Hi, the appliance group we supply wants a robot vacuum that also mops, for flats with hard floors and short-pile rugs. It sells in the middle of the market, 100,000 a year. They reopen the price every year, so cost weighs about as much as cleaning, and motors and sensors should be types that several makers sell.

It has to get under furniture with 90 mm clear, stay within 360 mm across (soft bristles and cloth may stick out), weigh no more than 3 kg dry, and turn round in a dead end 450 mm wide. It should drive at 0.2 m/s or more, clean up to the skirting board and to within 20 mm of an inside corner, and pull about 1,200 Pa. Electrically it's 14.4 V and 30 W rated input, with 90 minutes on the low setting. At least 0.35 litres of dust and 150 ml of water, and both containers come off without tools. It mustn't drive down stairs or mark furniture, and it has to notice when it's picked up. Owners must be able to change the battery with a screwdriver. It charges overnight, 8 hours at most, on the dock they already sell: 19 V, an infrared beacon, and two sprung contacts 85 mm apart that meet the underside near the front.

We're a plastics moulder with a hand assembly line. Our biggest press is 400 tonnes, we have no paint line, and nobody on the line can shim or adjust a gearbox.

**Design reasoning**

**What the floor asks of it**

I take 2.7 kg dry and 0.2 kg of water, so 28.4 N. If the two driven wheels carried all of it at a grip of 0.8, each tyre would slip at 11.4 N. A collision at 0.25 m/s brings ½ × 2.9 × 0.25² = 0.09 J. These two cases size the drive and the bumper.

**Round, low and without a turret**

A square front sweeps corners best, but it has to turn. With my width of 325 mm and the axle 21.5 mm behind the middle, its corners would swing a circle of about 490 mm, too wide for the dead end. A round body of 325 mm sweeps 368 mm. The price is the corner: the rim stays 67 mm from it. Two side brushes of 87 mm radius, centred 127 mm from the middle, reach 214 mm. They leave 20.5 mm when the robot comes in square. It cannot drive in already turned, for that heading leads off the side wall. Once there the controller turns it about its axle, which lies 162.5 mm from the side wall and 184 mm from the front one, so 245.5 mm from the corner. A brush reaches 140.4 + 87 = 227.4 mm from the axle, and after 7 degrees it points into the corner and leaves 18 mm.

The body is 80 mm high. A spinning scanner on top would have only 10 mm left under the furniture, and it costs more. The robot drives parallel rows by gyroscope and wheel encoders instead, with a range finder and two infrared obstacle pairs behind the bumper.

**Wheels that follow the floor**

Two driven wheels steer by their difference in speed, and a caster carries the front. Fixed wheels would lose grip as soon as the belly rode up on something, so each wheel sits on an arm that swings about its motor's axis and drops 20 mm. A spring pulls a horn on the arm with 8 N at 38 mm; at the tyre, 49 mm behind the pivot, that gives 6.2 N. At rest the arms stay on their upper stops if the wheels carry more than 12.4 N together, plus about 1 N for the arms' own weight. For the dry robot that holds while its centre of mass lies less than about 38 mm ahead of the middle; where it lies is still to be worked out. A switch above each arm reports a dropped wheel.

The motor turns at about 4,000 rpm and a 65 mm wheel needs 75 rpm for 0.255 m/s. Two gear stages would need wheels of some 87 teeth. At module 0.6 their tips would hang 6 mm above the floor, below the belly at 10 mm. Three stages of 12 to 45 teeth give 52.7 : 1, and the whole case stays 15 mm up.

A tyre slips at 11.4 N × 32.5 mm = 0.37 N m, so the drive needs hardly more. The last 12-tooth acetal pinion is the weak point. At 0.37 N m it takes 27 N, about 61 MPa in bending if one tooth carries it all at its tip. The motor could give 0.5 N m, and a wheel jammed at that would take the tooth to 83 MPa, past acetal's yield of about 65. The driver therefore limits the current to 0.4 A, which gives 0.38 N m and 63 MPa. That margin is thin, so the controller also cuts a motor that stays at its limit for 0.1 s without a pulse from its encoder. Warm acetal yields sooner, so a jam in a warm case is to be tested too; if teeth bend, the last gear pair must be wider than its 4 mm.

The inner half of the case holds the motor, both gear pins and the axle's inner end, so one moulding sets those places and nobody adjusts them. Both halves are glass-filled nylon. The 6 mm steel axle runs in a sintered bronze bush beside the wheel, whose seat is reamed.

**Lifting the dirt**

A bristle roller, 38 mm across, turns at 1,100 rpm in a mouth of 148 x 36 mm. Its drive gives 0.12 N m at the limit, or 6.3 N at the bristle tips. It sits in a fixed housing, which saves a floating joint and an air seal. The tips just reach a hard floor, so wear will open a gap; a rubber lip behind the roller stops what it misses. Its frame snaps off and the roller tilts out for cleaning.

Each side brush turns at 160 rpm through 31 : 1. The rated 0.04 N m gives about 0.5 N at the tips, and the bristles bend over obstacles.

**One air path, two face seals**

Air rises from the roller into the bin, passes mesh, foam and a pleated filter, and returns forward to the fan. The bin slides in from the rear and presses both ports on foam gaskets, so one push closes the path. A 56 mm impeller at 16,000 rpm has a tip speed of 47 m/s. Density times speed squared is 2.6 kPa, and about half of that is a fair expectation. Soft pads carry the fan.

The bin has some 155 cm² of floor and 27 mm of height under the filter tray. Less the filter frame, that is about 0.40 litres.

**Water without a pump**

A pump would meter the water better, but it adds a motor, a hose and a wet coupling. Here four felt wicks feed the cloth from a closed tank. Air enters only through a 1.2 mm hole that lies on the cloth: wet cloth seals it and the flow stops. The tank's main chamber is about 138 cm² by 15 mm, near 0.2 litres. Four magnet pairs hold it up, and two cones take the cloth's drag.

**Touching things, and stairs**

The bumper moves back 4 mm on a stainless leaf spring, and two switches tell left from right. The spring takes only a small part of the 0.09 J; the buffers that stop the rest are rigid ABS ribs. So the controller slows the robot to 0.1 m/s once the front sensors see something near, which leaves ½ × 2.9 × 0.1² = 0.015 J. What they miss is still hit at full speed.

Three downward sensors sit at the front and flanks. The front one lies 39 mm ahead of the trailing caster's contact, which leaves 0.15 s at full speed. Just after reversing, the caster still points ahead, and only 24 mm or 0.09 s is left. With 7.8 mm of trail, a caster that starts 1 degree off dead ahead has swung round after some 60 mm. Over the first 100 mm forward after reversing, the controller therefore holds the robot to 0.15 m/s, which gives 24 / 150 = 0.16 s. None looks backward, so the robot may reverse only over floor it has just crossed. These rules, like the 7-degree turn and the 0.1 s cut-out, belong in the controller's software, which isn't in the model yet.

**Mouldings**

At this volume nearly all the plastic is injection moulded, with colour in the material. Shells are ABS; the bin is clear polycarbonate, so that its filling shows when it is out. Walls lean 0.6 degrees. No moulding covers more than the body's full circle, about 830 cm²; at 35 MPa in the mould that needs some 300 tonnes. The arms, their cases and the wheel hoods are handed, which costs extra moulds.

**Power and wiring**

Four 18650 cells in series give 14.4 V and 2.6 Ah, or 37 Wh. They lie 80 mm ahead of the axle, which loads the caster. A 5 A time-lag fuse guards the main board's supply; all drives at their limits together would draw 5.0 A. One main board lies over the pack with its sockets round the edge. Leads that could do harm in the wrong socket differ in series or ways, and the wheel leads have a loop for the arm's travel. Switches, cells and connectors are common types.

**Assembly and service**

Wheel arms, brush drives, roller unit, fan, bin and tank are built aside. The chassis takes the drives, roller unit and fan from above, then the main board, the plugs and the bin. The top carries no wires and closes with six screws from below; the bumper follows. Battery, roller and side brushes then go in from below, so all three can be changed without opening the body. The mop goes on last.

**Check against the brief**

- Width and height: met, 325 of 360 and 80 of 90 mm.
- Dry mass: not shown yet. The 2.7 kg, of 3 allowed, is an estimate, and must be added up piece by piece.
- Dead end: met, 368 of 450 mm swept by the body; the side brushes' bristles sweep 455 mm and bend at the walls.
- Speed: met, 0.255 m/s for the 0.2 asked.
- Skirting: met for reach, since a brush gets 105 + 87 = 192 mm out sideways and the rim 162.5 mm. Corner: missed by 0.5 mm when driven in square, so the controller then turns it 7 degrees away from the side wall. That leaves 18 mm, but only with the rim against both walls: to be tested. Pick-up of dirt: to be tested.
- Rugs: to be tested, with the mop taken off.
- Suction: missed with every drive at its rated load, where the 30 W below leave about 0.6 kPa; to be tested at the fan's full 18 W.
- 14.4 V: met. 30 W: met, because the controller throttles the fan. Every drive at its rated load would draw 2.9 A or 42 W, so the fan gives up 42 − 30 = 12 of its 18 W. That leaves it 6 W and, as pressure goes with power to the ⅔, about 1.3 × (6/18)^⅔ = 0.6 kPa. Question to the buyer: may the strongest setting draw 42 W for its 1,200 Pa, if the normal one keeps to 30 W? Until that is answered, the model has no setting above 30 W.
- 90 minutes: to be tested; it allows 25 W on average. At rated load everything but the fan takes 24 W, so unless hard floors need clearly less, the pack must have cells of more than 2.6 Ah.
- Dust and water: met, about 0.40 and 0.2 litres for 0.35 and 0.15, both off by hand. Mopping: to be tested, also whether the wicks stop while it is parked; their number and the air hole set the flow.
- Dock: met for voltage, beacon and contacts, with pads at 84.6 mm centres and 20.5 mm wide. Charging at 0.6 A takes 4.3 hours plus the taper, within 8.
- Stairs: to be tested, on dark floors and just after reversing. Pick-up: met, by the wheel-drop switches.
- Furniture marks: to be tested at full speed; if there are any, the bumper needs a soft strip, which the model lacks.
- Battery: met, two screws and a plug.
- Motors and sensors from several makers: to be confirmed; the sizes are common, but the motors' shafts are knurled.
- Press: met by estimate, 300 of 400 tonnes. Paint and adjustment: met, with colour in the material and the gears' places moulded.
- Price: not costed; parts, moulds and assembly time must be, before release.

design.py (build123d, millimetres) builds the pieces and their assembly, and ends with product, the parts list, where each made piece names the folder of its shop programs. Part 1 of 4:

FILE: design.py
"""Robot vacuum with mop. It stands on its wheels, and its front points to -y."""

import math

from build123d import *


SIDES = (1, -1)
LEAN = 0.6  # draft of all moulded walls, degrees
SLOPE = math.tan(math.radians(LEAN))
SHUT_LEAN = 3  # draft of the edges at which a mould's halves shut on each other
SHUT_SLOPE = math.tan(math.radians(SHUT_LEAN))


def polar(r, angle, about=(0, 0)):
    return about[0] + r * math.cos(math.radians(angle)), about[1] + r * math.sin(math.radians(angle))


def rim(r, angle):
    """A place on the body at an angle from straight ahead, counted toward +x."""
    return polar(r, angle - 90)


def both(*points):
    return [(side * x, y) for x, y in points for side in SIDES]


def symmetric(*half):
    """A closed outline from its +x half."""
    return [*half, *((-p[0], *p[1:]) for p in half[::-1])]


# Body
R_BODY, HEIGHT = 162.5, 80
BELLY, FLOOR, WALL = 10, 13, 2.5  # ground clearance; top of the floor; wall of chassis and top
LEDGE = 21.5  # underside of the rim, the brush dishes and the bin bay
DECK = LEDGE + WALL
R_FLAT, R_STEP, R_HULL, RISE = 130, 138.5, 154.3, 0.4  # the chamfer round the belly
R_FRONT, FRONT_WALL, FRONT_TOP = 147.5, 2.8, 74  # wall behind the bumper
REAR_START = 4  # where the wide rear half begins
GAP = symmetric((175, -175), (175, 9), (140, -3.8))  # slanted ends of the rear half
ROOF, R_PANEL, PANEL = 75.2, 146, 2
PANEL_PEGS = [((0, 0), 2.5), ((0, 95), 0.8)]  # place and radius
FLANGE_SEAT = 77  # the bumper's top flange rides on this
WELLS = both((58.6, -88.5), (122.3, -28.8), (114, 88))  # screw wells
WELL_R, WELL_SEAT, WELL_TOP = 3.8, 45, 47
KEY, KEY_R, KEY_FLANGE, KEY_SEAT = (0, -100), 7, (76.7, 77.7), 76.1  # start key
RIB = 0.8  # half thickness of a stiffening rib
FLOOR_RIBS = [((0, -18), (54, -18), 23), ((54, -42.6), (54, -7), 40), ((54, -7), (93.5, -7), 28), ((26, -24), (26, 12), 17.5),
              ((36, -77), (55, -86), 34), ((62, -92), (80, -107), 23), ((38, -42.6), (90, -42.6), 52), ((88, -42.6), (93.5, -42.6), 28), ((44, -114), (56, -92), 34),
              ((135.5, 0.5), (135.5, -17), 23), ((106, 76), (135, 76), 23), ((135.5, 20), (151, 20), 23), ((135.5, 52), (143, 52), 23)]  # ends and top
ROOF_RIBS_X, ROOF_RIBS_Y, ROOF_RIB_Z = (20, 58.6), (-120, -60, 28, 70, 115), 73.1
SWITCH_WAY, SWITCH_WAY_Z = [(-140.5, 6), (-140.5, -16), (-131, -26), (-131, -38), (-112, -62)], 44  # of the main switch's lead, through two forks

# Thread-forming screws: radius of boss, pilot and clearance hole; depth of the pilot
BIG = dict(boss=3, pilot=1.15, clear=1.6, deep=9)  # 2.9 x 9.5
SMALL = dict(boss=2.3, pilot=0.87, clear=1.2, deep=6.3)  # 2.2 x 6.5
TINY = dict(boss=2, pilot=0.75, deep=4.4)  # 1.9 x 9.5, through a microswitch

AXLE_SEAT, ROLL_SEAT, BUSH_TIGHT = 10, 12, 0.04  # reamed H7 for ISO 2795 bushes, whose outside is s7
KNURL, KNURL_GRIP = 0.035, 0.01  # a knurl's crests stand so far over its shaft, and its hole lies so far under
PIN_L, PIN_GRIP, PIN_SEAT = 14, 0.99, 1.02  # the gears' 2 mm pins are pressed to the floor of a blind hole in one case half, and slip into the other
IDLER_GATE = (3.9, 0, 0.25)  # an idler is gated on a sunken pad in its web, beside its thrust face
LEAD = 0.4  # lead-in chamfer of bores and sockets
COVE = 1.2  # radius of the inside corners between the chassis's walls; the thinner shells take half of their own wall

# Bumper
STROKE, SIDE_STROKE, YAW, YAW_STROKE = 4, 2.7, 1, 1.55  # straight back and at the flanks; it rocks by YAW degrees about either peg
R_BUMPER, R_BUMPER_IN, R_STRIP_SEAT, R_FLANGE, BUMPER_FOOT = 161.9, 159.5, 160, 150.5, 23.4
BAND_TOP, BAND_ANGLE = 42, 82
BUMPER_END = symmetric((175, -175), (175, -2), (157, -2.9), (140, -11))
STRIP_TOP, R_STRIP, STRIP_SINK = 24.5, 145.8, 1.8
SCALLOP = (19.8, 25.4, 19.7)  # the brush dishes run on into the strip: radii and height
STRIP_SCREWS = [rim(157.4, a) for a in (-85.5, -57.5, -29, 0, 29, 57.5, 85.5)]
STRIP_BOSS_TOP = 32
NIB_ANGLE, NIB_L, NIB_W, NIB_STEP, HEEL_ANGLE = 29.5, 9, 1.3, 1.2, 84  # a thin nib on each side of the strip's inner edge; the heels lie out of sight on its ends
RAIL_Z, RAIL_ANGLE, R_EAR = LEDGE - 0.6, 4.2, 149.6  # nibs and heels slide under the chassis's rails, and keep the bumper down
PEG, PEG_R, EYE_Z, EYE_WALL = rim(152.6, 35), 1.3, (24.9, 27.4), 1.4  # two pegs of the strip stand in slotted eyes on the chassis's wall
WINDOW_W, WINDOW_Z = 26, (55, 71.5)  # the sensors look through this window, half width
WINDOW_LAP, WINDOW_T, RANGE_SLOT = 1.5, 1.4, (6.5, 64, 70)  # the pane's rebate and thickness, and the range finder's slot in it
SHROUD_W, SHROUD_T, SHROUD_EAR, PANE_T = 16, 4.2, 2, 1
EYES = dict(range=(-4.4, 4.4, 2, 5.8), beacon=(-4.4, 4.4, -5.8, 0.8), receiver=(5.6, 9.4, -5.8, 5.8), emitter=(10.6, 14.8, -5.8, 5.8))  # the shroud's chambers
FRONT_POST_X, FRONT_POST_Y = 22, -147.6  # posts for leaf spring and sensor board
LEAF_Z, SENSOR_Z = 42, 63
LEAF_T, LEAF_W, LEAF_FLAT, LEAF_ARM, LEAF_TIP = 0.25, 8, 27, 29, 4
LEAF_ROOT, LEAF_TOE, LEAF_R = 2.4, 34, 3  # bend angles and radius
BUMP_R, BUMP_ANGLE, BUMP_Z, SHELF_X, BUFFER_X, BUFFER_Z = 141.1, 44, 44, 104, 66, (34, 70)
SWITCH_T, SWITCH_PITCH, SWITCH_HINGE, SWITCH_LEVER, SWITCH_LIFT, SWITCH_PRESSED = 5.8, 6.5, (-5.4, 5.3), 12.8, 12.5, 6.35  # 13 x 6 microswitch

# Underside
HATCH_Y, HATCH_L, HATCH_W, HATCH_T = -52.5, 104, 58, 2
HATCH_SCREWS, HATCH_SEAT, HATCH_BOSS = both((44.2, HATCH_Y)), 12.6, 14.4
FINGER_R = 11
PACK_Y, PACK_Z, PACK_L, CELL = -59, 13.5, 70, 18.5  # four 18650 cells
BAY_L, BAY_W, BAY_TOP = 36.2, 19.6, 52  # half sizes of the battery well
LEAD_ROOM, LEAD_TOP, PACK_LEAD = (-20.5, 28.5, PACK_Y, -25.2), 36, (-15, -34)  # pocket for the pack's plug, and where its lead goes up to the board
PADS, PAD_L, PAD_W, PAD_T, PAD_TAB, PLINTH = both((42.3, -111.5)), 20.5, 15.5, 0.5, 4, 11
PAD_ROOF, PAD_FOLD, BLADE_Y, BLADE_W, BLADE_L = 14.5, 3, 5.2, 2.8, 10.5  # the blade is a DIN 46244 tab, 2.8 x 0.5
PAD_RISE = PAD_ROOF - PLINTH - 2 * PAD_T + 0.05
PAD_LEG = PAD_RISE + math.pi / 2 * 1.5 * PAD_T + PAD_FOLD  # a tab before it is folded over
CLIFF_R, CLIFF_L, CLIFF_W, CLIFF_RIB, CLIFFS = 139, 21, 7, 0.8, ((0, 0), (75, 180), (-75, 0))  # angle, and turn of the board
CLIFF_TOP, CLIFF_SCREW, CLIFF_BOARD = 28, 15.3, (-13, 18.3, 4.5, 1.2)
CASTER_Y, CASTER_WELL, CASTER_R, CASTER_TRAIL, CASTER_WHEEL = -107.5, 24.3, 22.5, 7.8, 12
BARREL, CASTER_COLLAR, CASTER_PIN = (8.7, 10), (3.1, 11.6), (1.25, 18)  # radius and half length: the roller's ends, its collars and its pin
CHEEK, DOME_RIM, DOME_WALL = 7.5, 27, 1.8  # heights of the flat cheeks beside the roller, and of the round rim
# The dome tapers from its rim to an oval round the roller: height, half width, front, rear and fullness (2 is an ellipse)
DOME = [(CHEEK, 17.7, -20.6, 6, 2.3), (12, 19.2, -21.3, 12.3, 2.2), (17, 20.5, -21.8, 17.4, 2.1), (22, 21.6, -22.2, 20.6, 2.04), (DOME_RIM, CASTER_R, -CASTER_R, CASTER_R, 2)]
HEEL_RIBS, HEEL_RIB, DOME_BROW = (-8.7, 0, 8.7), (0.7, 1.5, 18), 11  # places; half width, height and reach of each; the rim ahead of the roller
CASTER_ROOF, CASTER_SOCKET = 33.5, 56
CASTER_BUSH = (4, 5.5, 4, 9.5, 0.75)  # bore, outside, length, flange and its thickness
DOME_TOP = CASTER_ROOF - CASTER_BUSH[4] - 0.05
STEM_D, STEM_L, STEM_TIP, STEM_HEAD = 3.94, 24.3, (3.4, 6), (7, 1.6)

# Drive wheels. In the arm's frame s runs to the rear, t up, and h is the distance from the robot's middle
WHEEL_R, WHEEL_W, WHEEL_H, AXLE_Y, BLOCKS, HUB_R = 32.5, 15.5, 122.3, 21.5, 20, 29
ARM_M, ARM_PINION, ARM_GEAR = 0.6, 12, 45  # three stages, 52.7 : 1
ARM_STEP, ARM_WAYS = ARM_M * (ARM_PINION + ARM_GEAR) / 2, (26, -10, -10)
IDLER_1 = polar(ARM_STEP, ARM_WAYS[0])
IDLER_2 = polar(ARM_STEP, ARM_WAYS[1], IDLER_1)
AXLE = polar(ARM_STEP, ARM_WAYS[2], IDLER_2)
PIVOT_Y, PIVOT_Z = AXLE_Y - AXLE[0], WHEEL_R - AXLE[1]
ARM_IN, ARM_SPLIT, ARM_OUT, ARM_R, ARM_NOSE, ARM_WALL = 98, 99.7, 112.6, 16.2, 13.3, 1.6
ARM_LAYERS, ARM_PINS = (100, 103.3, 106.7), ((IDLER_1, 97.2), (IDLER_2, 99.2))  # place and inner end
ARM_SCREWS = [polar(17.9, -53, AXLE), polar(17.9, 70, AXLE), polar(17.9, 129, IDLER_1)]
COLLAR_R, TRUNNION_R, BUSH_H, DROP = 14, 4, 111, 24
AXLE_BUSH, ROLL_BUSH = (6, AXLE_SEAT + BUSH_TIGHT, 10, 14, 2), (8, ROLL_SEAT + BUSH_TIGHT, 8, 16, 2)  # bore, outside, length, flange and its thickness
BUSH_MOUTH = BUSH_H + AXLE_BUSH[2] - AXLE_BUSH[4]
HORN_L, HORN_LEAN, HORN_ROOT, HORN_R, HORN_T = 39, 12, 11, (5.5, 3), 3
SPRING_Z, SPRING_H, POST_Y = PIVOT_Z + polar(HORN_L, HORN_LEAN)[0], ARM_SPLIT - HORN_T / 2, 46
SPRING_Y = (PIVOT_Y - polar(HORN_L, HORN_LEAN)[1] + 0.4, POST_Y + 3.8)  # the spring's hooks lie in the horn's hole and in the post's notch
WHEEL_COIL = (6.5, 0.7, SPRING_Y[1] - SPRING_Y[0])  # outside, wire and fitted length
AXLE_STUB, AXLE_HEAD, AXLE_D, AXLE_HEX, AXLE_LEVELS = 4, 8, 5.96, 5, (100, 106.8, 110.8, 121.2, 128.3)
WELL_X, WELL_Y = (95.6, 109.3, 113.6, 133.8), (-43.4, -15.4, 41, 58.3)
HOOD_WALL, HOOD_LOW, HOOD_TOP, HORN_SLOT = 2.2, 58.2, 68.8, (-40, -17.7)  # roofs over arm and wheel; the slot ends the drop
HOOD_LUGS = [((104, -49), (104, -45.6)), ((139.4, 36), (136, 36)), ((122, 63.9), (122, 60.5))]  # screw and root
DROP_SWITCH, DROP_FORK = (103, -11), (95.5, 0)

# Motors: can, length, boss and its height, shaft, reach of the shaft, screw pitch, thread, length and angles of the terminals
WHEEL_MOTOR = dict(d=24.4, long=30.8, boss=6.4, high=1.6, shaft=2, reach=6, pitch=17, thread=2.5, tag=3, tags=(90, -90))
BRUSH_MOTOR = dict(d=32, long=19.5, boss=6.4, high=1.6, shaft=2, reach=6.6, pitch=15, thread=2, tag=3, tags=(-60, -120))
ROLLER_MOTOR = dict(d=27.7, long=37.8, boss=10, high=2, shaft=2.3, reach=10.6, pitch=16, thread=2.5, tag=5, tags=(90, -90))
FAN_MOTOR = dict(d=27, long=22, boss=8, high=1.6, shaft=2.3, reach=10, pitch=19, thread=2.5, tag=3, tags=(-65, -45, -25, -5))
MOTOR_GRIP, MOTOR_THREAD = 2.5, 3  # under the head of an M2.5 x 5, which so enters by one diameter; the most that a screw may enter

# Side brushes
BRUSH, DISH_R, BRUSH_REACH, BRUSH_TURN = (105.2, -71.5), 30.2, 87, 97
SLEEVE_W, SLEEVE_END, TUFT_R, TUFT_ROOT, TUFT_DIP, HUB_SPLIT = 3.2, 28, 1.9, 14, 12, 13.6  # the arms' axes meet at HUB_SPLIT
BRUSH_M, BRUSH_PINION, BRUSH_IDLER, BRUSH_GEAR, BRUSH_WAY = 0.5, 10, 62, 50, 8  # two stages, 31 : 1
BRUSH_PIN = (BRUSH_M * (BRUSH_PINION + BRUSH_GEAR) / 2, 0)
BRUSH_DRIVE = (BRUSH_PIN[0] + BRUSH_M * (BRUSH_PINION + BRUSH_IDLER) / 2, 0)
BRUSH_LUGS = [(21, 20.6), (21, -20.6), (53, 0)]
BRUSH_LAYERS, BRUSH_BOSS, BRUSH_SPLIT, BRUSH_TOP, BRUSH_PIN_Z = (26, 30.1), 33, 35, 36.5, 23.5
SPIGOT_R, SPIGOT_END, BRUSH_SEAT, BRUSH_SQUARE, BRUSH_PINION_Z = 5.5, 17, 10.3, 4.8, 33.6

# Roller. In its drive's frame s runs to the front, t up, and h toward -x
ROLLER_X, ROLLER_Y, ROLLER_Z, ROLLER_R, CORE_R, CORE_BORE, CORE_HALF = 5.5, 37.5, 19, 19, 7.5, 3.5, 72  # the bristles reach the floor, and dig into a carpet as the wheels sink
TUFTS, TUFT_PITCH, TUFT_TWIST, TUFT_HOLE, TUFT_DEPTH, TUFT_FAN, ROWS, ROW_TURN = 35, 3.9, 1.3, 2.4, 2.5, 2.3, 4, -70
FRAME_X, FRAME_Y, MOUTH_X, MOUTH_Y, FRAME_Z = (-79.7, 93), (14.9, 62), (-68.5, 79.5), (19, 55), (7.5, 9.7)
CHEEK_Z, CHEEK_BEVEL = 5, 6.5  # the frame's ends stand out as skids
LIP_H = 7.4  # the scraper lip stands on the floor
CATCH_X, CATCH_Z, BARB, BARB_RAMP, FRAME_PLAY = (-73.5, 87.5), 20, 1.05, 0.5, 0.2  # the frame's snap arms
HOUSING_X, HOUSING_Y, CHAMBER_R = (-80, 82.5), (14.9, 60.1), 21
HOUSING_LUGS, HOUSING_EARS, BRACKET_Z = [(-25, 9.5), (58, 9.5), (76, 9.5)], [(-87.5, 56), (87.5, 55)], 13.5  # front and rear screws
BLOCK_X, BLOCK_W, BLOCK_TOP = 80.7, 7, 26  # idle bearing
ROLL_M, ROLL_TEETH, ROLL_WAYS = 0.6, (12, 60, 24, 34), (58, 30)  # two stages, 7.1 : 1
ROLL_PIN = polar(ROLL_M * (ROLL_TEETH[2] + ROLL_TEETH[3]) / 2, ROLL_WAYS[0])
ROLL_DRIVE = polar(ROLL_M * (ROLL_TEETH[0] + ROLL_TEETH[1]) / 2, ROLL_WAYS[1], ROLL_PIN)
ROLL_IN, ROLL_SPLIT, ROLL_OUT, ROLL_LAYERS, ROLL_NOSE = 80, 81.8, 93.2, (82.1, 87.1), 12.7
ROLL_EARS = [(33, DECK - ROLLER_Z), (-15.5, 17)]
ROLL_SCREWS = [polar(22.1, 100, ROLL_PIN), polar(22.1, 145, ROLL_PIN), polar(16.6, -20, ROLL_DRIVE)]
ROLL_PIN_H, ROLL_MOUTH = 78.2, ROLL_SPLIT - ROLL_BUSH[2] + ROLL_BUSH[4]
ROLL_SQUARE, SPINDLE_D, SPINDLE_HEAD, SPINDLE_CORNER, SPINDLE_LEVELS = 5.8, 7.96, 12, 6.45, (67.4, 73.4, 82.1, 85.1)
SOCKET_PLAY, SOCKET_FLARE, ROLL_TILT = 0.2, 1.3, 6.5  # the socket's mouth flares, so that the roller tilts out from below

# Air path
PORT_W, PORT_H, PORT_LAND, PORT_Y, INLET_Z, OUTLET_Z = 35, 10, 3.5, 60.55, 36, 59.2
GASKET, GASKET_W = 4, 3  # soft open-cell polyurethane foam (10 kPa at 30 %), which the bin squeezes to about 2.8
FLAP = (PORT_W + 2, 8, 0.5)  # half sizes and thickness of the flap that shuts the bin's inlet
FAN, IMPELLER_R, EYE_R, BLADES = (ROLLER_X, -1), 28, 13, 9
FAN_SEAT, SCROLL_Z, SCROLL_WALL, IMPELLER_Z = 43, (46, 47.6, 57.5), 1.6, (48.4, 49.6, 55.5, 56.6)
FAN_LUGS, CUSHION, CUSHION_R, CUSHION_FITTED = [(-31.5, -25), (28.5, -25.5), (37.5, 6)], 1.5, 5, 1.25
FAN_POST, FAN_WASHER = (SCROLL_Z[0] - CUSHION_FITTED, SCROLL_Z[1] + CUSHION_FITTED), (9, 0.8, 3.2)  # shoulder and top; outside, thickness and bore
VENTS = [18 + 5.5 * k for k in range(7)]
MAIN_R, MAIN_ANGLE, MAIN_Z = 158.4, -97, 33  # main switch
MAIN_TOP = MAIN_Z + 5.4

# Bin
BIN_X, BIN_Y, BIN_R, BIN_Z, BIN_WALL = 103.6, 63.1, 160, (24.1, 55.3, 72.4), 2
LINTEL, NOTCH_X, NOTCH_Y = 72.8, 31, 144.8
DOOR_PLAY, TRAY_PLAY, BIN_CORNER = 0.9, 0.55, 2  # beside the fascia and round the filter tray; the bin's upright inside corners
FASCIA_KNEE = BIN_Z[0] + 5  # its ends lean with the doorway's above this height
FASCIA_X = BIN_X + SHUT_SLOPE * (LINTEL - FASCIA_KNEE)
BIN_OUT = 130  # drawn so far, the bin is free and its lid opens
POCKET_W, POCKET_Z = 22.5, (36, 68)  # the latch's window
LATCH_Y, LATCH_BACK, LATCH_STROKE, LATCH_SEAT = 152.6, 154, 3, 26
LATCH_WINGS, LATCH_PLAY, GUIDE_PLAY = (27, 40.5, 71.5), 0.05, 0.3  # half width, foot and top; play to the posts and to the fascia's guides
LATCH_COIL = (6, 0.45, POCKET_Z[0] + LATCH_STROKE + 0.1 - LATCH_SEAT)
HINGE_Y, HINGE_X, KNUCKLE_R = BIN_Y - 3, (56, 64, 72), 2.8
LID_SEAL, LID_SEAL_T, LID_REBATE = (1.15, 6), 2, (1.05, 1.25)  # the foam's edges from the bin's outline; the rebate's edge and height
LID_MAGNETS, LID_MAGNET, GRIPS = both((27, 148.2)), (6, 3), both((73, 105))
HINGE_PIN = 2
CLIP_Y, CLIP_W, CLIP_Z = 100, 3, (65.5, 67.6)  # the tray's two clips: place, half width, and the lid's windows
FILTER_L, FILTER_W, FILTER_Y, FILTER_Z = 50, 23, 112, (51.5, 52, 55, 65)  # half sizes; mesh, foam, pleats
FILTER_EDGE, FILTER_SEAL = 1.5, (2, 3)  # the pleated filter is so much smaller, for a foam tape of this section
TRAY_Z = BIN_Z[1] - 1.8
BIN_SWITCH = (62, BIN_Y + 0.1 - SWITCH_PRESSED, 43)
BIN_OVERTRAVEL = 0.4  # past its latched place
BIN_STOP = BIN_Y + SLOPE * (BIN_Z[1] - DECK - 2) - BIN_OVERTRAVEL  # the roller housing's shelf meets the bin's leaning wall before the switch bottoms

# Mop
CLOTH = symmetric((97.5, 55.3, 1), (101, 68.5, 10), (142.3, 81.5, 21), (142.3, 112.7, 34), (101.1, 152.4, 178), (35.4, 179, 178))
HEM, CLOTH_Z = 2.5, (0.05, 3.05)  # the tank's base presses its pile on the floor by half a millimetre
TANK = symmetric((94.5, 65.4), (94.5, 54.8), (105.3, 54.8), (105.3, 66.5), (134, 80), (134, 170))
TANK_Z, TANK_WALL, TANK_X, TANK_Y, TANK_R = (2.5, 4.5, 9.7, 21.4), 2, 103.3, 65.4, (160, 150)
MAGNETS, MAGNET_R, MAGNET_T, TANK_MAGNET_T = both((85, 82), (42, 128)), 10, 1.5, 3
TANK_PEGS, TANK_PEG_R, TANK_PEG_L = both((45, 78)), (4, 1), 5.5  # cones that find the tank's seat and take the cloth's drag
WICKS, WICK_R, FILLER, AIR_INLET = both((30, 86), (75, 86)), 2.5, (0, 110), ((0, 86), 0.6)
BASE_FRONT, TAPE_W, TAPE_T = 55.5, 10, 0.5  # half width and thickness of the hook tape
TAPES = {"Front": (90, [((0, BASE_FRONT + TAPE_W), 0)]), "Wing": (15, [((s * 112.3, 84.7), s * 25) for s in SIDES]),
         "Rear": (35, [(at, 0) for at in both((55, 120))])}  # half length; place and turn of each

# Main board
BOARD_X, BOARD_REAR, BOARD_FRONT, BOARD_CORNER, BOARD_NOTCH = 70, -40, -120, 12, 5
BOARD = symmetric((BOARD_X, BOARD_REAR, 2), (BOARD_X, BOARD_FRONT + BOARD_CORNER, 2), (BOARD_X - BOARD_CORNER, BOARD_FRONT, 2))
BOARD_Z, BOARD_T, BOARD_POSTS, BOARD_PROPS = 61, 1.6, both((47, -45), (44, -114)), [(0, -76), (0, -43)]
SENSOR_BOARD = (26, 7, 1.6)  # half sizes and thickness
CLIFF_SOCKET, SMALL_SOCKET, GH_PITCH = -7, 3.7, 1.25  # place, height and pitch of the JST GH sockets on the small boards
# Plugs; out: how far one stands out of its socket. Leads with unlike pins differ in series or ways, so that no lead fits where it would do harm
SERIES = {"ZH": dict(name="JST ZH", pitch=1.5, end=2.25, deep=6, high=3.7, out=2), "PH": dict(name="JST PH", pitch=2, end=1.95, deep=6, high=4.8, out=2),
          "XH": dict(name="JST XH", pitch=2.5, end=2.45, deep=7, high=5.8, out=2), "MF": dict(name="Molex Micro-Fit 3.0", pitch=3, end=1.8, deep=9.9, high=5.6, out=5.5)}
INLINE_X, INLINE_L = 10.5, 16.9  # mouth and length of the battery lead's free socket
HAND = {1: "left", -1: "right"}
# The sockets round the board's edge: series, ways, place of the mouth, and its turn from facing the rear
SOCKETS = {
    "battery": ("MF", 3, (PACK_LEAD[0], BOARD_REAR - BOARD_NOTCH), 0), "main switch": ("ZH", 2, (-BOARD_X, -70), 90),
    "roller": ("XH", 3, (-31, BOARD_REAR + 1.2), 0), "bin": ("ZH", 2, (38, BOARD_REAR), 0), "fan": ("PH", 4, (27, BOARD_REAR), 0),
    "pads": ("XH", 2, (-24, BOARD_FRONT), 180), "front cliff": ("PH", 3, (CLIFF_SOCKET, BOARD_FRONT), 180), "sensors": ("PH", 8, (20, BOARD_FRONT), 180),
    **{f"{HAND[s]} wheel": ("PH", 6, (s * 61.2, BOARD_REAR), 0) for s in SIDES},
    **{f"{HAND[s]} {name}": (series, ways, (s * BOARD_X, y), -90 * s) for s in SIDES
       for name, series, ways, y in (("drop", "ZH", 2, -52.1), ("cliff", "PH", 3, -60.5), ("brush", "PH", 2, -80), ("bump", "ZH", 2, -98))},
}


# ---------------------------------------------------------------- sketches and features

def rect(x0, x1, y0, y1, r=0):
    with BuildSketch() as sketch:
        with Locations(((x0 + x1) / 2, (y0 + y1) / 2)):
            Rectangle(abs(x1 - x0), abs(y1 - y0))
        if r:
            fillet(sketch.vertices(), r)
    return sketch.sketch


def plate(half_x, half_y, at=(0, 0), r=0):
    return rect(at[0] - half_x, at[0] + half_x, at[1] - half_y, at[1] + half_y, r)


def disc(r, *centres):
    with BuildSketch() as sketch:
        with Locations(*(centres or [(0, 0)])):
            Circle(r)
    return sketch.sketch


def poly(*corners):
    """A polygon; a third number rounds that corner."""
    area = sum(a[0] * b[1] - b[0] * a[1] for a, b in zip(corners, corners[1:] + corners[:1]))
    with BuildSketch() as sketch:
        Polygon(*(c[:2] for c in (corners if area > 0 else corners[::-1])), align=None)
        for corner in corners:
            if len(corner) > 2:
                fillet(sketch.vertices().sort_by_distance((*corner[:2], 0))[0], corner[2])
    return sketch.sketch


def link(a, ra, b, rb):
    """Two circles and their common tangents."""
    way = math.degrees(math.atan2(b[1] - a[1], b[0] - a[0]))
    spread = math.degrees(math.acos((ra - rb) / math.dist(a, b)))
    with BuildSketch() as sketch:
        with BuildLine():
            near = ThreePointArc(*(polar(ra, way + t, a) for t in (spread, 180, -spread)))
            far = ThreePointArc(*(polar(rb, way + t, b) for t in (-spread, 0, spread)))
            Line(near @ 1, far @ 0)
            Line(far @ 1, near @ 0)
        make_face()
    return sketch.sketch


def stadium(length, width):
    return link(((width - length) / 2, 0), width / 2, ((length - width) / 2, 0), width / 2)


def sector(r0, r1, a0, a1):
    """Part of a ring on the body, between two angles from straight ahead."""
    with BuildSketch() as sketch:
        with BuildLine():
            inner = ThreePointArc(*(rim(r0, a) for a in (a1, (a0 + a1) / 2, a0)))
            outer = ThreePointArc(*(rim(r1, a) for a in (a0, (a0 + a1) / 2, a1)))
            Line(inner @ 1, outer @ 0)
            Line(outer @ 1, inner @ 0)
        make_face()
    return sketch.sketch


def eased(sketch, r):
    """The same outline with all its corners rounded."""
    with BuildSketch() as rounded:
        add(sketch)
        fillet(rounded.vertices(), r)
    return rounded.sketch


def hexagon(across, at=(0, 0)):
    return poly(*(polar(across / math.sqrt(3), 60 * k, at) for k in range(6)))


def teeth(module, count, shift):
    """Involute spur teeth, 20 degrees, with backlash; a tooth stands on +x."""
    pitch, pressure = module * count / 2, math.radians(20)
    base, tip, root = pitch * math.cos(pressure), pitch + module * (1 + shift), pitch - module * (1.25 - shift)
    thick = module * (math.pi / 2 + 2 * shift * math.tan(pressure) - 0.08)

    def half(r):
        roll = math.acos(min(base / r, 1))
        return math.degrees(thick / (2 * pitch) + math.tan(pressure) - pressure - math.tan(roll) + roll)

    flank, edges = (root, (max(root, base) + tip) / 2, tip), []
    for k in range(count):
        middle = 360 * k / count
        up, down = [polar(r, middle - half(r)) for r in flank], [polar(r, middle + half(r)) for r in flank[::-1]]
        edges += [Edge.make_three_point_arc(*up), Edge.make_line(up[2], down[0]), Edge.make_three_point_arc(*down),
                  Edge.make_line(down[2], polar(root, middle + 360 / count - half(root)))]
    return Face(Wire(edges))


def bent(thickness, *steps):
    """The section of a strip that starts at the origin along +x: lengths, and bends as (angle, inner radius), positive to the left."""
    at, way, low, high = (0, 0), 0, [], []
    for step in steps:
        if isinstance(step, tuple):
            angle, inner = step
            hand = math.copysign(1, angle)
            radius = inner + thickness * (angle > 0)
            centre = polar(radius, way + 90 * hand, at)
            for edges, r in ((low, radius), (high, radius - hand * thickness)):
                edges.append(Edge.make_three_point_arc(*(polar(r, way - 90 * hand + angle * k / 2, centre) for k in range(3))))
            way += angle
            at = polar(radius, way - 90 * hand, centre)
        else:
            to = polar(step, way, at)
            low.append(Edge.make_line(at, to))
            high.append(Edge.make_line(polar(thickness, way + 90, at), polar(thickness, way + 90, to)))
            at = to
    return Face(Wire([*low, Edge.make_line(at, polar(thickness, way + 90, at)), *high[::-1], Edge.make_line((0, thickness), (0, 0))]))


def twin(*sketches):
    return [*sketches, *(s.mirror(Plane.YZ) for s in sketches)]


def prism(sketches, z0, z1, lean=LEAN, on=Plane.XY, r=0):
    """Extrusions that are drawn at z0 and lean inward toward z1, where r rounds their edges."""
    solids = []
    for face in (f for s in (sketches if isinstance(sketches, list) else [sketches]) for f in s.faces()):
        solid = Solid.extrude(Pos(0, 0, z0) * face, (0, 0, z1 - z0))
        if lean:
            walls = [f for f in solid.faces() if abs(f.normal_at().Z) < 0.01]
            solid = solid.draft(walls, Plane((0, 0, z0), z_dir=(0, 0, z1 - z0)), lean)
        if r:
            solid = solid.fillet(r, solid.faces().sort_by(Axis.Z)[-1 if z1 > z0 else 0].edges())
        solids.append(on.location * solid)
    return solids


def round_body(*profile, at=(0, 0), on=Plane.XY):
    """A profile of (radius, height) turned about the plane's z."""
    return on.location * Pos(*at) * Solid.revolve(Plane.XZ.location * poly(*profile).face(), 360, Axis.Z)


def common(a, b):
    return (a[0] if isinstance(a, list) else a).intersect(b[0] if isinstance(b, list) else b).solids()


def pad(sketches, z0, z1, lean=LEAN, on=Plane.XY, r=0):
    add(prism(sketches, z0, z1, lean, on, r))


def pocket(sketches, z0, z1, lean=LEAN, on=Plane.XY, r=0):
    add(prism(sketches, z0, z1, lean, on, r), mode=Mode.SUBTRACT)


def footed(sketches, z0, floor, z1, r=COVE):
    """Pads that stand on a floor, with a fillet at their feet."""
    for wall in prism(sketches, z0, z1):
        box = wall.bounding_box()
        solid = wall.fuse(*prism(rect(box.min.X - 3, box.max.X + 3, box.min.Y - 3, box.max.Y + 3), z0, floor, 0))
        ground = solid.faces().filter_by(Plane.XY).filter_by_position(Axis.Z, floor - 0.01, floor + 0.01)[0]
        add(solid.fillet(r, ground.inner_wires()[0].edges()))


def hole(sketches, z0, z1, on=Plane.XY):
    pocket(sketches, z0, z1, 0, on)


def cut(solids):
    add(solids, mode=Mode.SUBTRACT)


def keep(solids):
    add(solids, mode=Mode.INTERSECT)


def pilots(places, screw, mouth, way=-1, on=Plane.XY):
    pocket(disc(screw["pilot"], *places), mouth, mouth + way * screw["deep"], on=on)


def bosses(places, screw, root, top):
    pad(disc(screw["boss"] + SLOPE * abs(top - root), *places), root, top)


def lead_in(sketches, mouth, way, on=Plane.XY):
    """A chamfer at a hole's mouth; the sketch is LEAD larger than the hole."""
    pocket(sketches, mouth, mouth + way * (LEAD + 0.1), 45, on)


def bore(r, at, mouth, floor):
    hole(disc(r, at), mouth, floor)
    lead_in(disc(r + LEAD, at), mouth, math.copysign(1, floor - mouth))


def switch_seat(place, root, top):
    """A rib with a peg and a screw boss for a microswitch whose lever faces along the place's y."""
    grown, (screw_at, peg_at) = SLOPE * (top - root), switch_holes(place)
    pad([place * plate(6.5 + grown, 1.3 + grown), place * plate(0.8 + grown, 1.5 + grown, (0, -1.2))], root, top)
    bosses([screw_at], TINY, root, top)
    pilots([screw_at], TINY, top)
    switch_pegs([peg_at], top)


def fork(at, way, slot, root, z):
    """Holds a pair of wires that run in this direction at height z."""
    place = Location(at, way)
    pad(place * plate(1, slot / 2 + 1.6), root, z + 3.5)
    pocket(place * plate(1.5, slot / 2 + 0.05), z + 3.5, z - 1.2)


def switch_holes(place):
    return [flat(place, (way * SWITCH_PITCH / 2, 0)) for way in SIDES]


def switch_pegs(places, root):
    pad(disc(0.96, *places), root, root + SWITCH_T - 0.3)


def chamfer_z(r):
    return BELLY + RISE * (r - R_FLAT)


def wall_r(r, z, start):
    """The radius at height z of a drafted wall that has radius r at its start."""
    return r - SLOPE * (z - start)


def flat(location, point):
    return tuple((location * Pos(*point)).position)[:2]


# ---------------------------------------------------------------- frames

SIDE = Plane.YZ  # y, z, and x outward
REAR = Plane((0, 0, 0), x_dir=(-1, 0, 0), z_dir=(0, 1, 0))
UPRIGHT = Plane((0, 0, 0), x_dir=(1, 0, 0), z_dir=(0, 1, 0))  # the body's axis, as pieces that are pulled along y see it
ROLL = Plane((0, ROLLER_Y, ROLLER_Z), x_dir=(0, -1, 0), z_dir=(-1, 0, 0))
ROLLER = Plane((ROLLER_X, ROLLER_Y, ROLLER_Z), x_dir=(0, 0, -1), z_dir=(1, 0, 0))


def front(z):
    """The drafted face of the front posts."""
    return Location((0, FRONT_POST_Y + SLOPE * (z - LEDGE), z), (90 - LEAN, 0, 0))


def arm(side, at=(0, 0), h=0, turn=0):
    return Plane((0, PIVOT_Y, PIVOT_Z), x_dir=(0, 1, 0), z_dir=(side, 0, 0)).location * Location((at[0], side * at[1], h), (0, 0, side * turn))


def brush(side, at=(0, 0), z=0, turn=0):
    return Location((side * BRUSH[0], BRUSH[1], 0), (0, 0, 90 + side * (90 - BRUSH_WAY))) * Location((*at, z), (0, 0, turn))


def outward(r, angle):
    """A place on the body whose y points outward."""
    return Location(rim(r, angle), angle + 180)


def pad_place(side):
    """Turns the blade of each charging pad toward the middle."""
    return Location((side * PADS[0][0], PADS[0][1]), 90 + 90 * side)


def cliff(angle, turn):
    return Location((*rim(CLIFF_R, angle), 0), (0, 0, angle + turn))


def screw_places(motor, at=(0, 0), turn=0):
    return [polar(motor["pitch"] / 2, turn + a, at) for a in (0, 180)]


def motor_holes(motor, at, turn):
    return [disc(motor["boss"] / 2 + 0.05, at), disc(motor["thread"] / 2 + 0.15, *screw_places(motor, at, turn))]


def motor_mount(motor, at, turn, face):
    pad(disc(2.6, *screw_places(motor, at, turn)), face, face + MOTOR_GRIP, 0)
    hole(motor_holes(motor, at, turn), face, face + MOTOR_GRIP)


def well_outline(grow=0):
    x, y = WELL_X, WELL_Y
    return poly((x[0] - grow, y[0] - grow, 1 + grow), (x[2] + grow, y[0] - grow, 1 + grow), (x[2] + grow, y[1] - grow),
                (x[3] + grow, y[1] - grow), (x[3] + grow, y[3] + grow), (x[0] - grow, y[3] + grow))


def well_opening():
    x, y = WELL_X, WELL_Y
    return poly((x[0], y[1]), (x[3], y[1]), (x[3], y[3]), (x[1], y[3]), (x[1], y[2], 1), (x[0], y[2]))


def pad_recess(grow=0):
    """It flares toward the front, where the dock's contacts come in."""
    inner, outer, rear = 27 - grow, 57.3 + grow, -99.3 + grow
    return poly((inner, rear, 2.5 + grow), (inner, -125, 15), (inner - 11, -140), (outer + 8, -140), (outer + 8, -126), (outer, -117.5, 8), (outer, rear, 2.5 + grow))


def bracket():
    """Carries the roller housing's rear screw over the frame's opening."""
    x, y = HOUSING_EARS[1]
    return disc(BIG["boss"] + 0.1, (x, y)) + rect(x, WELL_X[0] - 1.5, y - 1.2, y + 1.2)


def peg_slot():
    """The peg meets only its front and outer walls: these centre the bumper, and a hit at the flank rocks it about the far peg."""
    inner, outer, ahead, behind = PEG[0] - PEG_R - 0.6, PEG[0] + PEG_R + 0.1, PEG[1] - PEG_R, PEG[1] + PEG_R + STROKE + 0.3
    return poly((inner, ahead, PEG_R), (outer, ahead, PEG_R - 0.1), (outer, behind, PEG_R + 0.2), (inner, behind, PEG_R + 0.3))


def peg_eye():
    reach = PEG_R + EYE_WALL
    return poly((PEG[0] - reach - 0.6, PEG[1] - reach, reach), (PEG[0] + reach + 0.1, PEG[1] - reach, reach), (PEG[0] + reach + 0.1, PEG[1] + 12), (PEG[0] - reach - 0.6, PEG[1] + 12)) - disc(R_FRONT - 1)


def tank_peg(at, grow=0):
    root, tip = (r + grow for r in TANK_PEG_R)
    return round_body((0, LEDGE), (root, LEDGE), (root - 0.05, LEDGE - 1), (tip, LEDGE - TANK_PEG_L - grow), (0, LEDGE - TANK_PEG_L - grow), at=at)


def port(z, grow=0):
    """An air port, seen from the rear."""
    return rect(-ROLLER_X - PORT_W - grow, -ROLLER_X + PORT_W + grow, z - grow, z + PORT_H + grow, 1 + grow / 2)

# ---------------------------------------------------------------- body

def make_chassis():
    brushes, caster, base = both(BRUSH), (0, CASTER_Y), BELLY + 1
    fingers = both((HATCH_L / 2, HATCH_Y))
    brush_lugs = [flat(brush(side), lug) for side in SIDES for lug in BRUSH_LUGS]
    hood_lugs = both(*(lug for lug, _ in HOOD_LUGS))
    fan_posts = [(FAN[0] + x, FAN[1] + y) for x, y in FAN_LUGS]
    cliff_screws = [flat(cliff(*c), (CLIFF_SCREW, 0)) for c in CLIFFS]
    main_switch, inside = outward(MAIN_R, MAIN_ANGLE), disc(R_BODY - 3)
    with BuildPart() as chassis:
        # the tub
        pad(disc(R_BODY), BELLY, DECK, 0)
        cut(round_body((0, FLOOR), (R_FLAT + 0.5, FLOOR), (R_HULL - 1.8, LEDGE + 0.2), (R_HULL - 1.5, DECK), (0, DECK)))
        pad((inside - disc(R_STEP - WALL)) & rect(-170, 170, -170, REAR_START + WALL), base, DECK)
        pad(inside & rect(-BIN_X - 3, BIN_X + 3, TANK_Y - 2.9, 170), base, DECK)
        # ribs and wheel boxes
        for a, b, top in FLOOR_RIBS:
            pad(twin(link(a, RIB + 0.1, b, RIB + 0.1)), FLOOR - 0.5, top)
        footed(twin(well_outline(HOOD_WALL + 0.2)), base, FLOOR, PIVOT_Z)
        pad(twin(*(link(lug, 3.2, root, 3.2) for lug, root in HOOD_LUGS)), base, PIVOT_Z)
        pocket(twin(well_outline()), PIVOT_Z, FLOOR)
        ramp = poly((WELL_Y[1] - 6, FLOOR + 0.1), (WELL_Y[1] + 0.5, BELLY + 1), (WELL_Y[1] + 0.5, FLOOR + 0.1))  # room for the dropped arm
        for side in SIDES:
            hole(ramp, side * (ARM_IN - 0.5), side * (ARM_OUT + 0.4), SIDE)
        # roofs over the underside's recesses
        add([round_body((0, base), (DISH_R + 2.6, base), (DISH_R + 2.3, DECK, 12), (0, DECK), at=b) for b in brushes])
        footed(disc(CASTER_WELL + 2.3, caster), base, FLOOR, CASTER_ROOF + 2.3)
        pad(disc(4.9, caster), CASTER_ROOF, CASTER_SOCKET)
        pad([Location(caster, 45 + 90 * k) * rect(4, 9, -RIB, RIB) for k in range(4)], CASTER_ROOF + 1, CASTER_SOCKET - 10)
        pad([plate(HATCH_L / 2 + 2.3, HATCH_W / 2 + 2.3, (0, HATCH_Y), 8), *twin(pad_recess(2.3) & disc(R_STEP - 1))], base, PAD_ROOF)
        footed(plate(BAY_L + 2.4, BAY_W + 2.4, (0, PACK_Y), 4.4), base, PAD_ROOF, BAY_TOP + 2)
        pad(rect(-9, 9, CASTER_Y + CASTER_WELL - 1, PACK_Y - BAY_W), base, CASTER_ROOF + 2.3)  # joins the two wells
        pad(offset(rect(*LEAD_ROOM), 2, mode=Mode.PRIVATE), base, LEAD_TOP + 2)
        pad([plate(4, RIB, p) for p in BOARD_PROPS], BAY_TOP + 2, BOARD_Z)
        for x, y in fingers:
            roof = round_body((0, base), (FINGER_R + 2.3, base), (FINGER_R + 2.1, 20.3, 8.8), (0, 20.3), at=(x, y))
            add(common(roof, prism(rect(x * 0.94, x * 1.3, y - 15, y + 15), base, 21)))
        pad([cliff(*c) * stadium(31, 16) for c in CLIFFS], base, DECK)
        pad(disc(WELL_R + 1.8, *WELLS), base, WELL_TOP)
        # bosses and posts
        pad(disc(7, *HATCH_SCREWS), base, HATCH_BOSS + 2)
        bosses(HATCH_SCREWS, BIG, base, HATCH_BOSS + 11)
        bosses(brush_lugs, BIG, base, BRUSH_BOSS)
        bosses([*HOUSING_LUGS, HOUSING_EARS[0]], BIG, base, DECK)
        bosses(fan_posts, BIG, base, FAN_POST[1])
        pad([Pos(*p) * Rot(0, 0, a) * plate(CUSHION_R + 0.3, 1.1) for p in fan_posts for a in (0, 90)], base, FAN_POST[0])
        bosses(BOARD_POSTS, SMALL, base, BOARD_Z)
        bosses(cliff_screws, SMALL, LEDGE, CLIFF_TOP)
        for x, y, way, z, _, half in catch_places():
            pad(plate(half + 0.5, 1, (x, y + way * (FRAME_PLAY + 1))), base, z)
        for side in SIDES:
            switch_seat(outward(BUMP_R, side * BUMP_ANGLE), DECK - 1, BUMP_Z)
        for a, b in (SWITCH_WAY[:2], SWITCH_WAY[3:]):
            fork(((a[0] + b[0]) / 2, (a[1] + b[1]) / 2), math.degrees(math.atan2(b[1] - a[1], b[0] - a[0])), 1.1, base, SWITCH_WAY_Z)
        pad([main_switch * s for s in (rect(-10.5, 10.5, -2, 0), *twin(rect(9, 10.5, -4.5, -1)))], DECK - 1, MAIN_Z + 5, 0.5)
        hole(main_switch * plate(6.75, 3), MAIN_Z - 4.2, MAIN_Z + 5)
        # the underside
        cut(round_body((R_FLAT, BELLY - 1), (R_FLAT, BELLY), (R_HULL, chamfer_z(R_HULL)), (R_HULL + 1, LEDGE), (170, LEDGE), (170, BELLY - 1)))
        pocket((disc(170) - disc(R_STEP)) & rect(-180, 180, -180, REAR_START), BELLY, LEDGE, r=COVE)
        hole(poly(*GAP) - disc(R_FRONT), LEDGE, DECK)
        pad(twin(*(sector(R_STEP - 0.5, R_FRONT - 0.3, a - RAIL_ANGLE, a + RAIL_ANGLE) for a in (NIB_ANGLE, HEEL_ANGLE))), LEDGE, RAIL_Z, 0)
        pad(twin(sector(R_FRONT - 1, R_EAR, HEEL_ANGLE - 2.5, HEEL_ANGLE + 2.5)), RAIL_Z, DECK - 0.5, 0)
        cut([round_body((0, BELLY), (DISH_R + 2.8, BELLY), (DISH_R, BELLY + 1.2), (DISH_R - 0.3, LEDGE, 9.8), (0, LEDGE), at=b) for b in brushes])
        pad(disc(15.6, *brushes) - disc(14.2, *brushes), LEDGE, LEDGE - 1, 0)
        pocket(disc(CASTER_WELL, caster), BELLY, CASTER_ROOF, r=COVE)
        hole(plate(HATCH_L / 2 + 0.3, HATCH_W / 2 + 0.3, (0, HATCH_Y), 6.3), BELLY, BELLY + HATCH_T)
        pocket(plate(BAY_L, BAY_W, (0, PACK_Y), 2), BELLY + HATCH_T, BAY_TOP, r=COVE)
        pocket(rect(*LEAD_ROOM, 1.8), BELLY + HATCH_T, LEAD_TOP, r=COVE)
        hole(disc(4.9, *HATCH_SCREWS), BELLY + HATCH_T, HATCH_BOSS)
        for x, y in fingers:
            bowl = round_body((0, BELLY), (FINGER_R, BELLY), (FINGER_R - 0.2, 18, 7.6), (0, 18), at=(x, y))
            cut(common(bowl, prism(rect(x * 0.98, x * 1.3, y - 15, y + 15), BELLY, 20)))
        hole(twin(pad_recess()), BELLY, PLINTH + 1)
        pad([plate(13.4, 10.8, p, 1.5) for p in PADS], PLINTH + 1, PLINTH, 0)
        slots = [*twin(plate(0.6, PAD_TAB / 2 + 0.2, (PAD_L / 2 + 1.5 * PAD_T, 0))), plate(0.6, BLADE_W / 2 + 0.2, (PAD_L / 2 + 1.5 * PAD_T, BLADE_Y))]
        pocket([pad_place(side) * slot for side in SIDES for slot in slots], PLINTH, PAD_ROOF)
        pocket([cliff(c[0], 0) * Pos(0, -0.6) * stadium(26.5, 12) for c in CLIFFS], BELLY, LEDGE)
        pocket(disc(WELL_R, *WELLS), BELLY, WELL_SEAT)
        pocket(rect(-TANK_X - 0.5, TANK_X + 0.5, TANK_Y - 0.4, 170, 2), BELLY, LEDGE, r=COVE)
        hole(disc(MAGNET_R + 0.05, *MAGNETS), LEDGE, LEDGE + MAGNET_T)
        add([tank_peg(at) for at in TANK_PEGS])
        pocket(disc(TANK_PEG_R[0] - 1.6, *TANK_PEGS), DECK, LEDGE - 2.5, 15)
        # openings
        pocket(twin(well_opening()), PIVOT_Z, BELLY)
        hole(rect(HOUSING_X[0], FRAME_X[1] + FRAME_PLAY, FRAME_Y[0] - FRAME_PLAY, FRAME_Y[1] + FRAME_PLAY), BELLY, FLOOR + COVE + 0.1)
        hole(disc(ROLL_NOSE + 0.4), ROLL_IN - 1, ROLL_OUT + 0.2, on=ROLL)
        pad(bracket(), BRACKET_Z, DECK)
        hole([cliff(*c) * stadium(CLIFF_L + 0.2, CLIFF_W + 0.2) for c in CLIFFS] + [disc(SPIGOT_R + 0.1, *brushes)], LEDGE, DECK)
        pad([cliff(*c) * plate(CLIFF_RIB, CLIFF_W / 2 + 3) for c in CLIFFS], LEDGE, CLIFF_TOP)  # keeps each emitter's light from its receiver
        hole(disc(2.5, *(flat(brush(side), BRUSH_PIN) for side in SIDES)), BRUSH_PIN_Z - 0.8, DECK)
        hole(disc(BIG["clear"], *WELLS), WELL_SEAT, WELL_TOP)
        hole(Pos(*PACK_LEAD) * rect(-4.6, 5.6, -2.6, 5.4, 0.5), LEAD_TOP, LEAD_TOP + 2)
        pocket(disc(STEM_D / 2 + 0.5, caster), CASTER_ROOF, CASTER_SOCKET)
        for end, way in ((CASTER_ROOF, 1), (CASTER_SOCKET, -1)):
            bore(CASTER_BUSH[1] / 2 - 0.03, caster, end, end + way * CASTER_BUSH[2])
        for side in SIDES:
            hole(disc(COLLAR_R + 0.1), WELL_X[0] - 3, WELL_X[0] + 0.5, on=Plane(arm(side)))
            hole(disc(TRUNNION_R + 0.1), WELL_X[2] - 0.5, WELL_X[2] + 2.6, on=Plane(arm(side)))
        # the wall behind the bumper and the sides of the bin bay
        inner = R_FRONT - FRONT_WALL
        wall = poly((inner - 2, DECK - 1), (R_FRONT, DECK - 1), (R_FRONT, DECK), (wall_r(R_FRONT, FRONT_TOP, DECK), FRONT_TOP), (2 * inner - wall_r(inner, FRONT_TOP, DECK), FRONT_TOP), (inner, DECK, 1), (inner - 2, DECK))
        add(common(Solid.revolve(Plane.XZ.location * wall.face(), 360, Axis.Z), prism(sector(inner - 4, R_FRONT + 4, -91, 91), DECK - 2, FRONT_TOP + 1)))
        pad(twin(peg_eye()), *EYE_Z, 0)
        hole(twin(peg_slot()), *EYE_Z)
        gusset = round_body((R_FRONT - 1, DECK), (R_FRONT + SHUT_SLOPE * (FRONT_TOP - DECK) - 0.5, DECK), (R_FRONT - 1, FRONT_TOP + 9))  # closes the gap beside the top cover's leaning edge
        add([s for rib in prism(twin(sector(R_FRONT - 2, R_FRONT + 4, 90.1, 91.1)), DECK, FRONT_TOP - 2) for s in common(gusset, rib)])
        pad(twin(rect(FRONT_POST_X - 2.7, FRONT_POST_X + 2.7, FRONT_POST_Y, FRONT_POST_Y + 8.5)), LEDGE, FRONT_TOP)
        pocket(rect(-12, 12, -152, -138), FRONT_TOP, SENSOR_Z - 8)
        pocket(twin(outward(BUMP_R, BUMP_ANGLE) * rect(-8.5, 7.2, 2, 9)), FRONT_TOP, BUMP_Z)
        rear_wall = sector(R_BODY - 6.6, R_BODY - 3.8, 111, 133)
        bay_wall = poly((BIN_X + 0.2, TANK_Y - 2.9), (BIN_X + 2.8, TANK_Y - 2.9), (BIN_X + 2.8, 117), (BIN_X + 1.3, 117), (BIN_X + 0.2, 112))
        pad(twin(bay_wall, rear_wall), DECK, BIN_Z[2])
        # pilots
        pilots(HATCH_SCREWS, BIG, HATCH_BOSS, 1)
        for places, top in ((brush_lugs, BRUSH_BOSS), (hood_lugs, PIVOT_Z), (HOUSING_LUGS + HOUSING_EARS, DECK)):
            pilots(places, BIG, top)
        pilots(fan_posts, BIG | {"deep": 9.6}, FAN_POST[1])
        pilots(BOARD_POSTS, SMALL, BOARD_Z)
        pocket(disc(SMALL["pilot"], *cliff_screws), CLIFF_TOP, CLIFF_TOP - 5.9)
        cut(front_pilots())
    return chassis.part


def front_pilots(reach=0):
    return prism(disc(SMALL["pilot"] + SLOPE * reach, *both((FRONT_POST_X, LEAF_Z), (FRONT_POST_X, SENSOR_Z))), reach - FRONT_POST_Y, -FRONT_POST_Y - 7.3, on=Plane.XZ)


def front_lip():
    """The top cover's outline behind the bumper."""
    return disc(R_FRONT) + sector(R_FRONT - 1, R_FLANGE + 3.8, -BAND_ANGLE, BAND_ANGLE)


def top_blank():
    """The top cover's outside, filled down to the deck."""
    ring = round_body((0, DECK), (R_BODY, DECK), (wall_r(R_BODY, HEIGHT, DECK), HEIGHT, 3), (R_PANEL + 1.3, HEIGHT), (R_PANEL + 1.1, HEIGHT - PANEL), (0, HEIGHT - PANEL))
    with BuildPart() as blank:
        add(ring)
        keep(prism(rect(-180, 180, -20, 180) - poly(*GAP), DECK, HEIGHT))
        pad(front_lip(), DECK, FLANGE_SEAT, 0)
        pad(disc(R_PANEL), FLANGE_SEAT, HEIGHT - PANEL, 0)
    return blank.part


def vent_slots(reach=0):
    return prism([plate(1.25, 11, (y, 51), 1) for y in VENTS], 148, R_BODY + reach, 0, SIDE)


def doorway():
    """The bin's opening in the rear wall."""
    return prism(rect(-BIN_X - DOOR_PLAY, BIN_X + DOOR_PLAY, 100, 170), LINTEL, DECK, -SHUT_LEAN)


def switch_notch():
    return prism(outward(MAIN_R, MAIN_ANGLE) * rect(-8.1, 8.1, 0.5, 8), MAIN_TOP, DECK, -SHUT_LEAN)


def make_top_cover():
    skirt = R_BODY - WALL
    main_switch = outward(MAIN_R, MAIN_ANGLE)
    with BuildPart() as cover:
        add(top_blank())
        room = round_body((0, DECK), (skirt, DECK), (wall_r(skirt, 77.5, DECK), 77.5, COVE), (R_PANEL + 3.6, 77.5, COVE), (R_PANEL + 3.4, ROOF), (0, ROOF))
        cut(common(room, prism(rect(-180, 180, -20, 180) - Pos(0, WALL) * poly(*GAP), DECK, HEIGHT)))
        pocket(poly(*GAP), DECK, FRONT_TOP, 0.55)
        pocket(disc(R_FRONT), FRONT_TOP, DECK, -SHUT_LEAN)
        hole(disc(R_FRONT - 4), FRONT_TOP, ROOF)
        cut(doorway())
        # ribs, bosses, guides and the latch's keeper
        ribs = twin(*(plate(RIB, R_BODY, (x, 0)) for x in ROOF_RIBS_X)) + [plate(R_BODY, RIB, (0, y)) for y in ROOF_RIBS_Y]
        pad([rib & disc(R_FRONT - 9) for rib in ribs], ROOF, ROOF_RIB_Z, 0)
        bosses(WELLS, BIG, ROOF, WELL_TOP)
        pilots(WELLS, BIG, WELL_TOP, 1)
        pocket(disc(1.8, *WELLS), HEIGHT - PANEL, WELL_TOP + 12)
        pad(twin(rect(88, 89.6, BIN_Y, 112)), ROOF, LINTEL, 0)
        pad(twin(plate(3, 1, (DROP_SWITCH[0] + 3, DROP_SWITCH[1] - 2.5))), ROOF, HOOD_LOW + SWITCH_T + 0.1)  # keeps the wheel-drop switches on their pegs
        pad(rect(-12, 12, LATCH_BACK + 0.02, LATCH_BACK + 2.4), 77.5, LINTEL)  # the gaskets press the hook against it
        # the start key lies captive in this cup, under the panel
        pad(disc(KEY_R + 3.5, KEY), ROOF, KEY_SEAT - 1.8, 0)
        pad(disc(3.4, KEY), KEY_SEAT - 1.8, KEY_SEAT - 5.5)
        hole(disc(KEY_R + 2.1, KEY), KEY_SEAT, HEIGHT - PANEL)
        bore(1.8, KEY, KEY_SEAT, KEY_SEAT - 5.5)
        (middle, wide), ((x, y), slim) = PANEL_PEGS  # the middle peg centres the panel; the far one stands in a slot, and only clocks it
        hole([disc(wide + 0.15, middle), link((x, y - 0.7), slim + 0.15, (x, y + 0.7), slim + 0.15)], ROOF, HEIGHT - PANEL)
        # the main switch's notch and the rib that keeps it down, and the exhaust
        pad(main_switch * rect(-1.1, 1.1, -2, 2.4), 77.6, MAIN_TOP)
        cut(switch_notch())
        cut(vent_slots())
    return cover.part


def make_top_panel():
    with BuildPart() as panel:
        pad(disc(R_PANEL), HEIGHT - PANEL, HEIGHT, 0)
        chamfer(panel.edges().sort_by(Axis.Z)[-1], 0.6)
        pad([disc(r, at) for at, r in PANEL_PEGS], HEIGHT - PANEL, HEIGHT - PANEL - 1.5, 0)  # locating pegs
        bore(KEY_R + 0.2, KEY, HEIGHT - PANEL, HEIGHT)
    return panel.part


def make_start_key():
    with BuildPart() as key:
        pad(disc(KEY_R + 1.5), *KEY_FLANGE, 0)
        pad(disc(KEY_R), KEY_FLANGE[1], HEIGHT)
        fillet(key.edges().sort_by(Axis.Z)[-1], 0.6)
        pocket(disc(KEY_R - 1.4), KEY_FLANGE[0], HEIGHT - 1.6)
        pad(disc(1.6), HEIGHT - 1.6, BOARD_Z + BOARD_T + 5)
    return key.part


def bumper_blank():
    with BuildPart() as blank:
        add(round_body((0, BUMPER_FOOT), (R_BUMPER, BUMPER_FOOT), (wall_r(R_BUMPER, 79.4, BUMPER_FOOT), 79.4, 2.6), (R_FLANGE, HEIGHT), (0, HEIGHT)))
        pad(sector(R_BUMPER_IN, R_BODY + 0.1, -BAND_ANGLE, BAND_ANGLE), BUMPER_FOOT, BAND_TOP)
        keep(prism(poly(*BUMPER_END), BUMPER_FOOT, HEIGHT + 1))
    return blank.part


def window_outline(grow=0):
    return rect(-WINDOW_W - grow, WINDOW_W + grow, WINDOW_Z[0] - grow, WINDOW_Z[1] + grow, 5 + grow)


def bumper_lining(depth, on=Plane.XY):
    """What lies inside the bumper's wall, and so far into it."""
    return round_body((0, BUMPER_FOOT), (R_BUMPER_IN + depth, BUMPER_FOOT), (wall_r(R_BUMPER_IN + depth, HEIGHT, BUMPER_FOOT), HEIGHT), (0, HEIGHT), on=on)


def make_bumper():
    with BuildPart() as bumper:
        add(bumper_blank())
        cut(round_body((0, BUMPER_FOOT), (R_BUMPER_IN, BUMPER_FOOT), (wall_r(R_BUMPER_IN, FLANGE_SEAT, BUMPER_FOOT), FLANGE_SEAT + 0.1, 0.8), (R_FLANGE, 77.8), (R_FLANGE - 0.1, HEIGHT), (0, HEIGHT)))
        hole(disc(R_STRIP_SEAT), BUMPER_FOOT, STRIP_TOP)
        pad([link(p, 2.4, (p[0] * 1.02, p[1] * 1.02), 2.4) & disc(R_BUMPER_IN + 0.8) for p in STRIP_SCREWS], STRIP_BOSS_TOP, STRIP_TOP)
        pilots(STRIP_SCREWS, SMALL, STRIP_TOP, 1)
        # Buffers end the stroke on the chassis's wall; a shelf along each flank does so at the side, and presses its switch
        chassis_wall = prism([disc(R_FRONT, (0, -STROKE - 0.03)), disc(R_FRONT + SIDE_STROKE)], DECK, HEIGHT)
        buffers = prism(twin(rect(BUFFER_X - 0.8, BUFFER_X + 0.8, *BUFFER_Z)), 150, 130, on=Plane.XZ)
        shelves = prism(twin(rect(SHELF_X, R_BODY, BUMP_Z + 1.6, BUMP_Z + SWITCH_T - 1.6)), 125, 55, 0.5, Plane.XZ)
        add([s for rib in buffers + shelves for s in common(rib.cut(*chassis_wall), prism(disc(R_BUMPER_IN + 0.5), LEDGE, HEIGHT, 0))])
        hole(window_outline(), 145, R_BODY, Plane.XZ)
        cut(common(bumper_lining(WINDOW_T), prism(window_outline(WINDOW_LAP + 0.5), 145, R_BODY, 0, Plane.XZ)))
    return bumper.part


def make_bumper_window():
    """A tinted pane that passes infrared, taped into the bumper's rebate. The range finder looks through the slot, since it bears no pane so far from its eyes."""
    half, low, high = RANGE_SLOT
    with BuildPart() as window:
        add(common(bumper_lining(WINDOW_T, UPRIGHT), prism(window_outline(WINDOW_LAP), 145, R_BODY, 0)))
        cut(bumper_lining(0, UPRIGHT))
        hole(rect(-half, half, low, high, 2), 145, R_BODY)
    return window.part


def light_barriers(grow=0):
    """Between the range finder's two eyes, and between each emitter and its receiver."""
    low, high = EYES["range"][2:]
    return [rect(-0.5 - grow, 0.5 + grow, low - grow, high - 0.4 + grow), *twin(rect(EYES["receiver"][1] - grow, EYES["emitter"][0] + grow, -5.4 - grow, 5.4 + grow))]
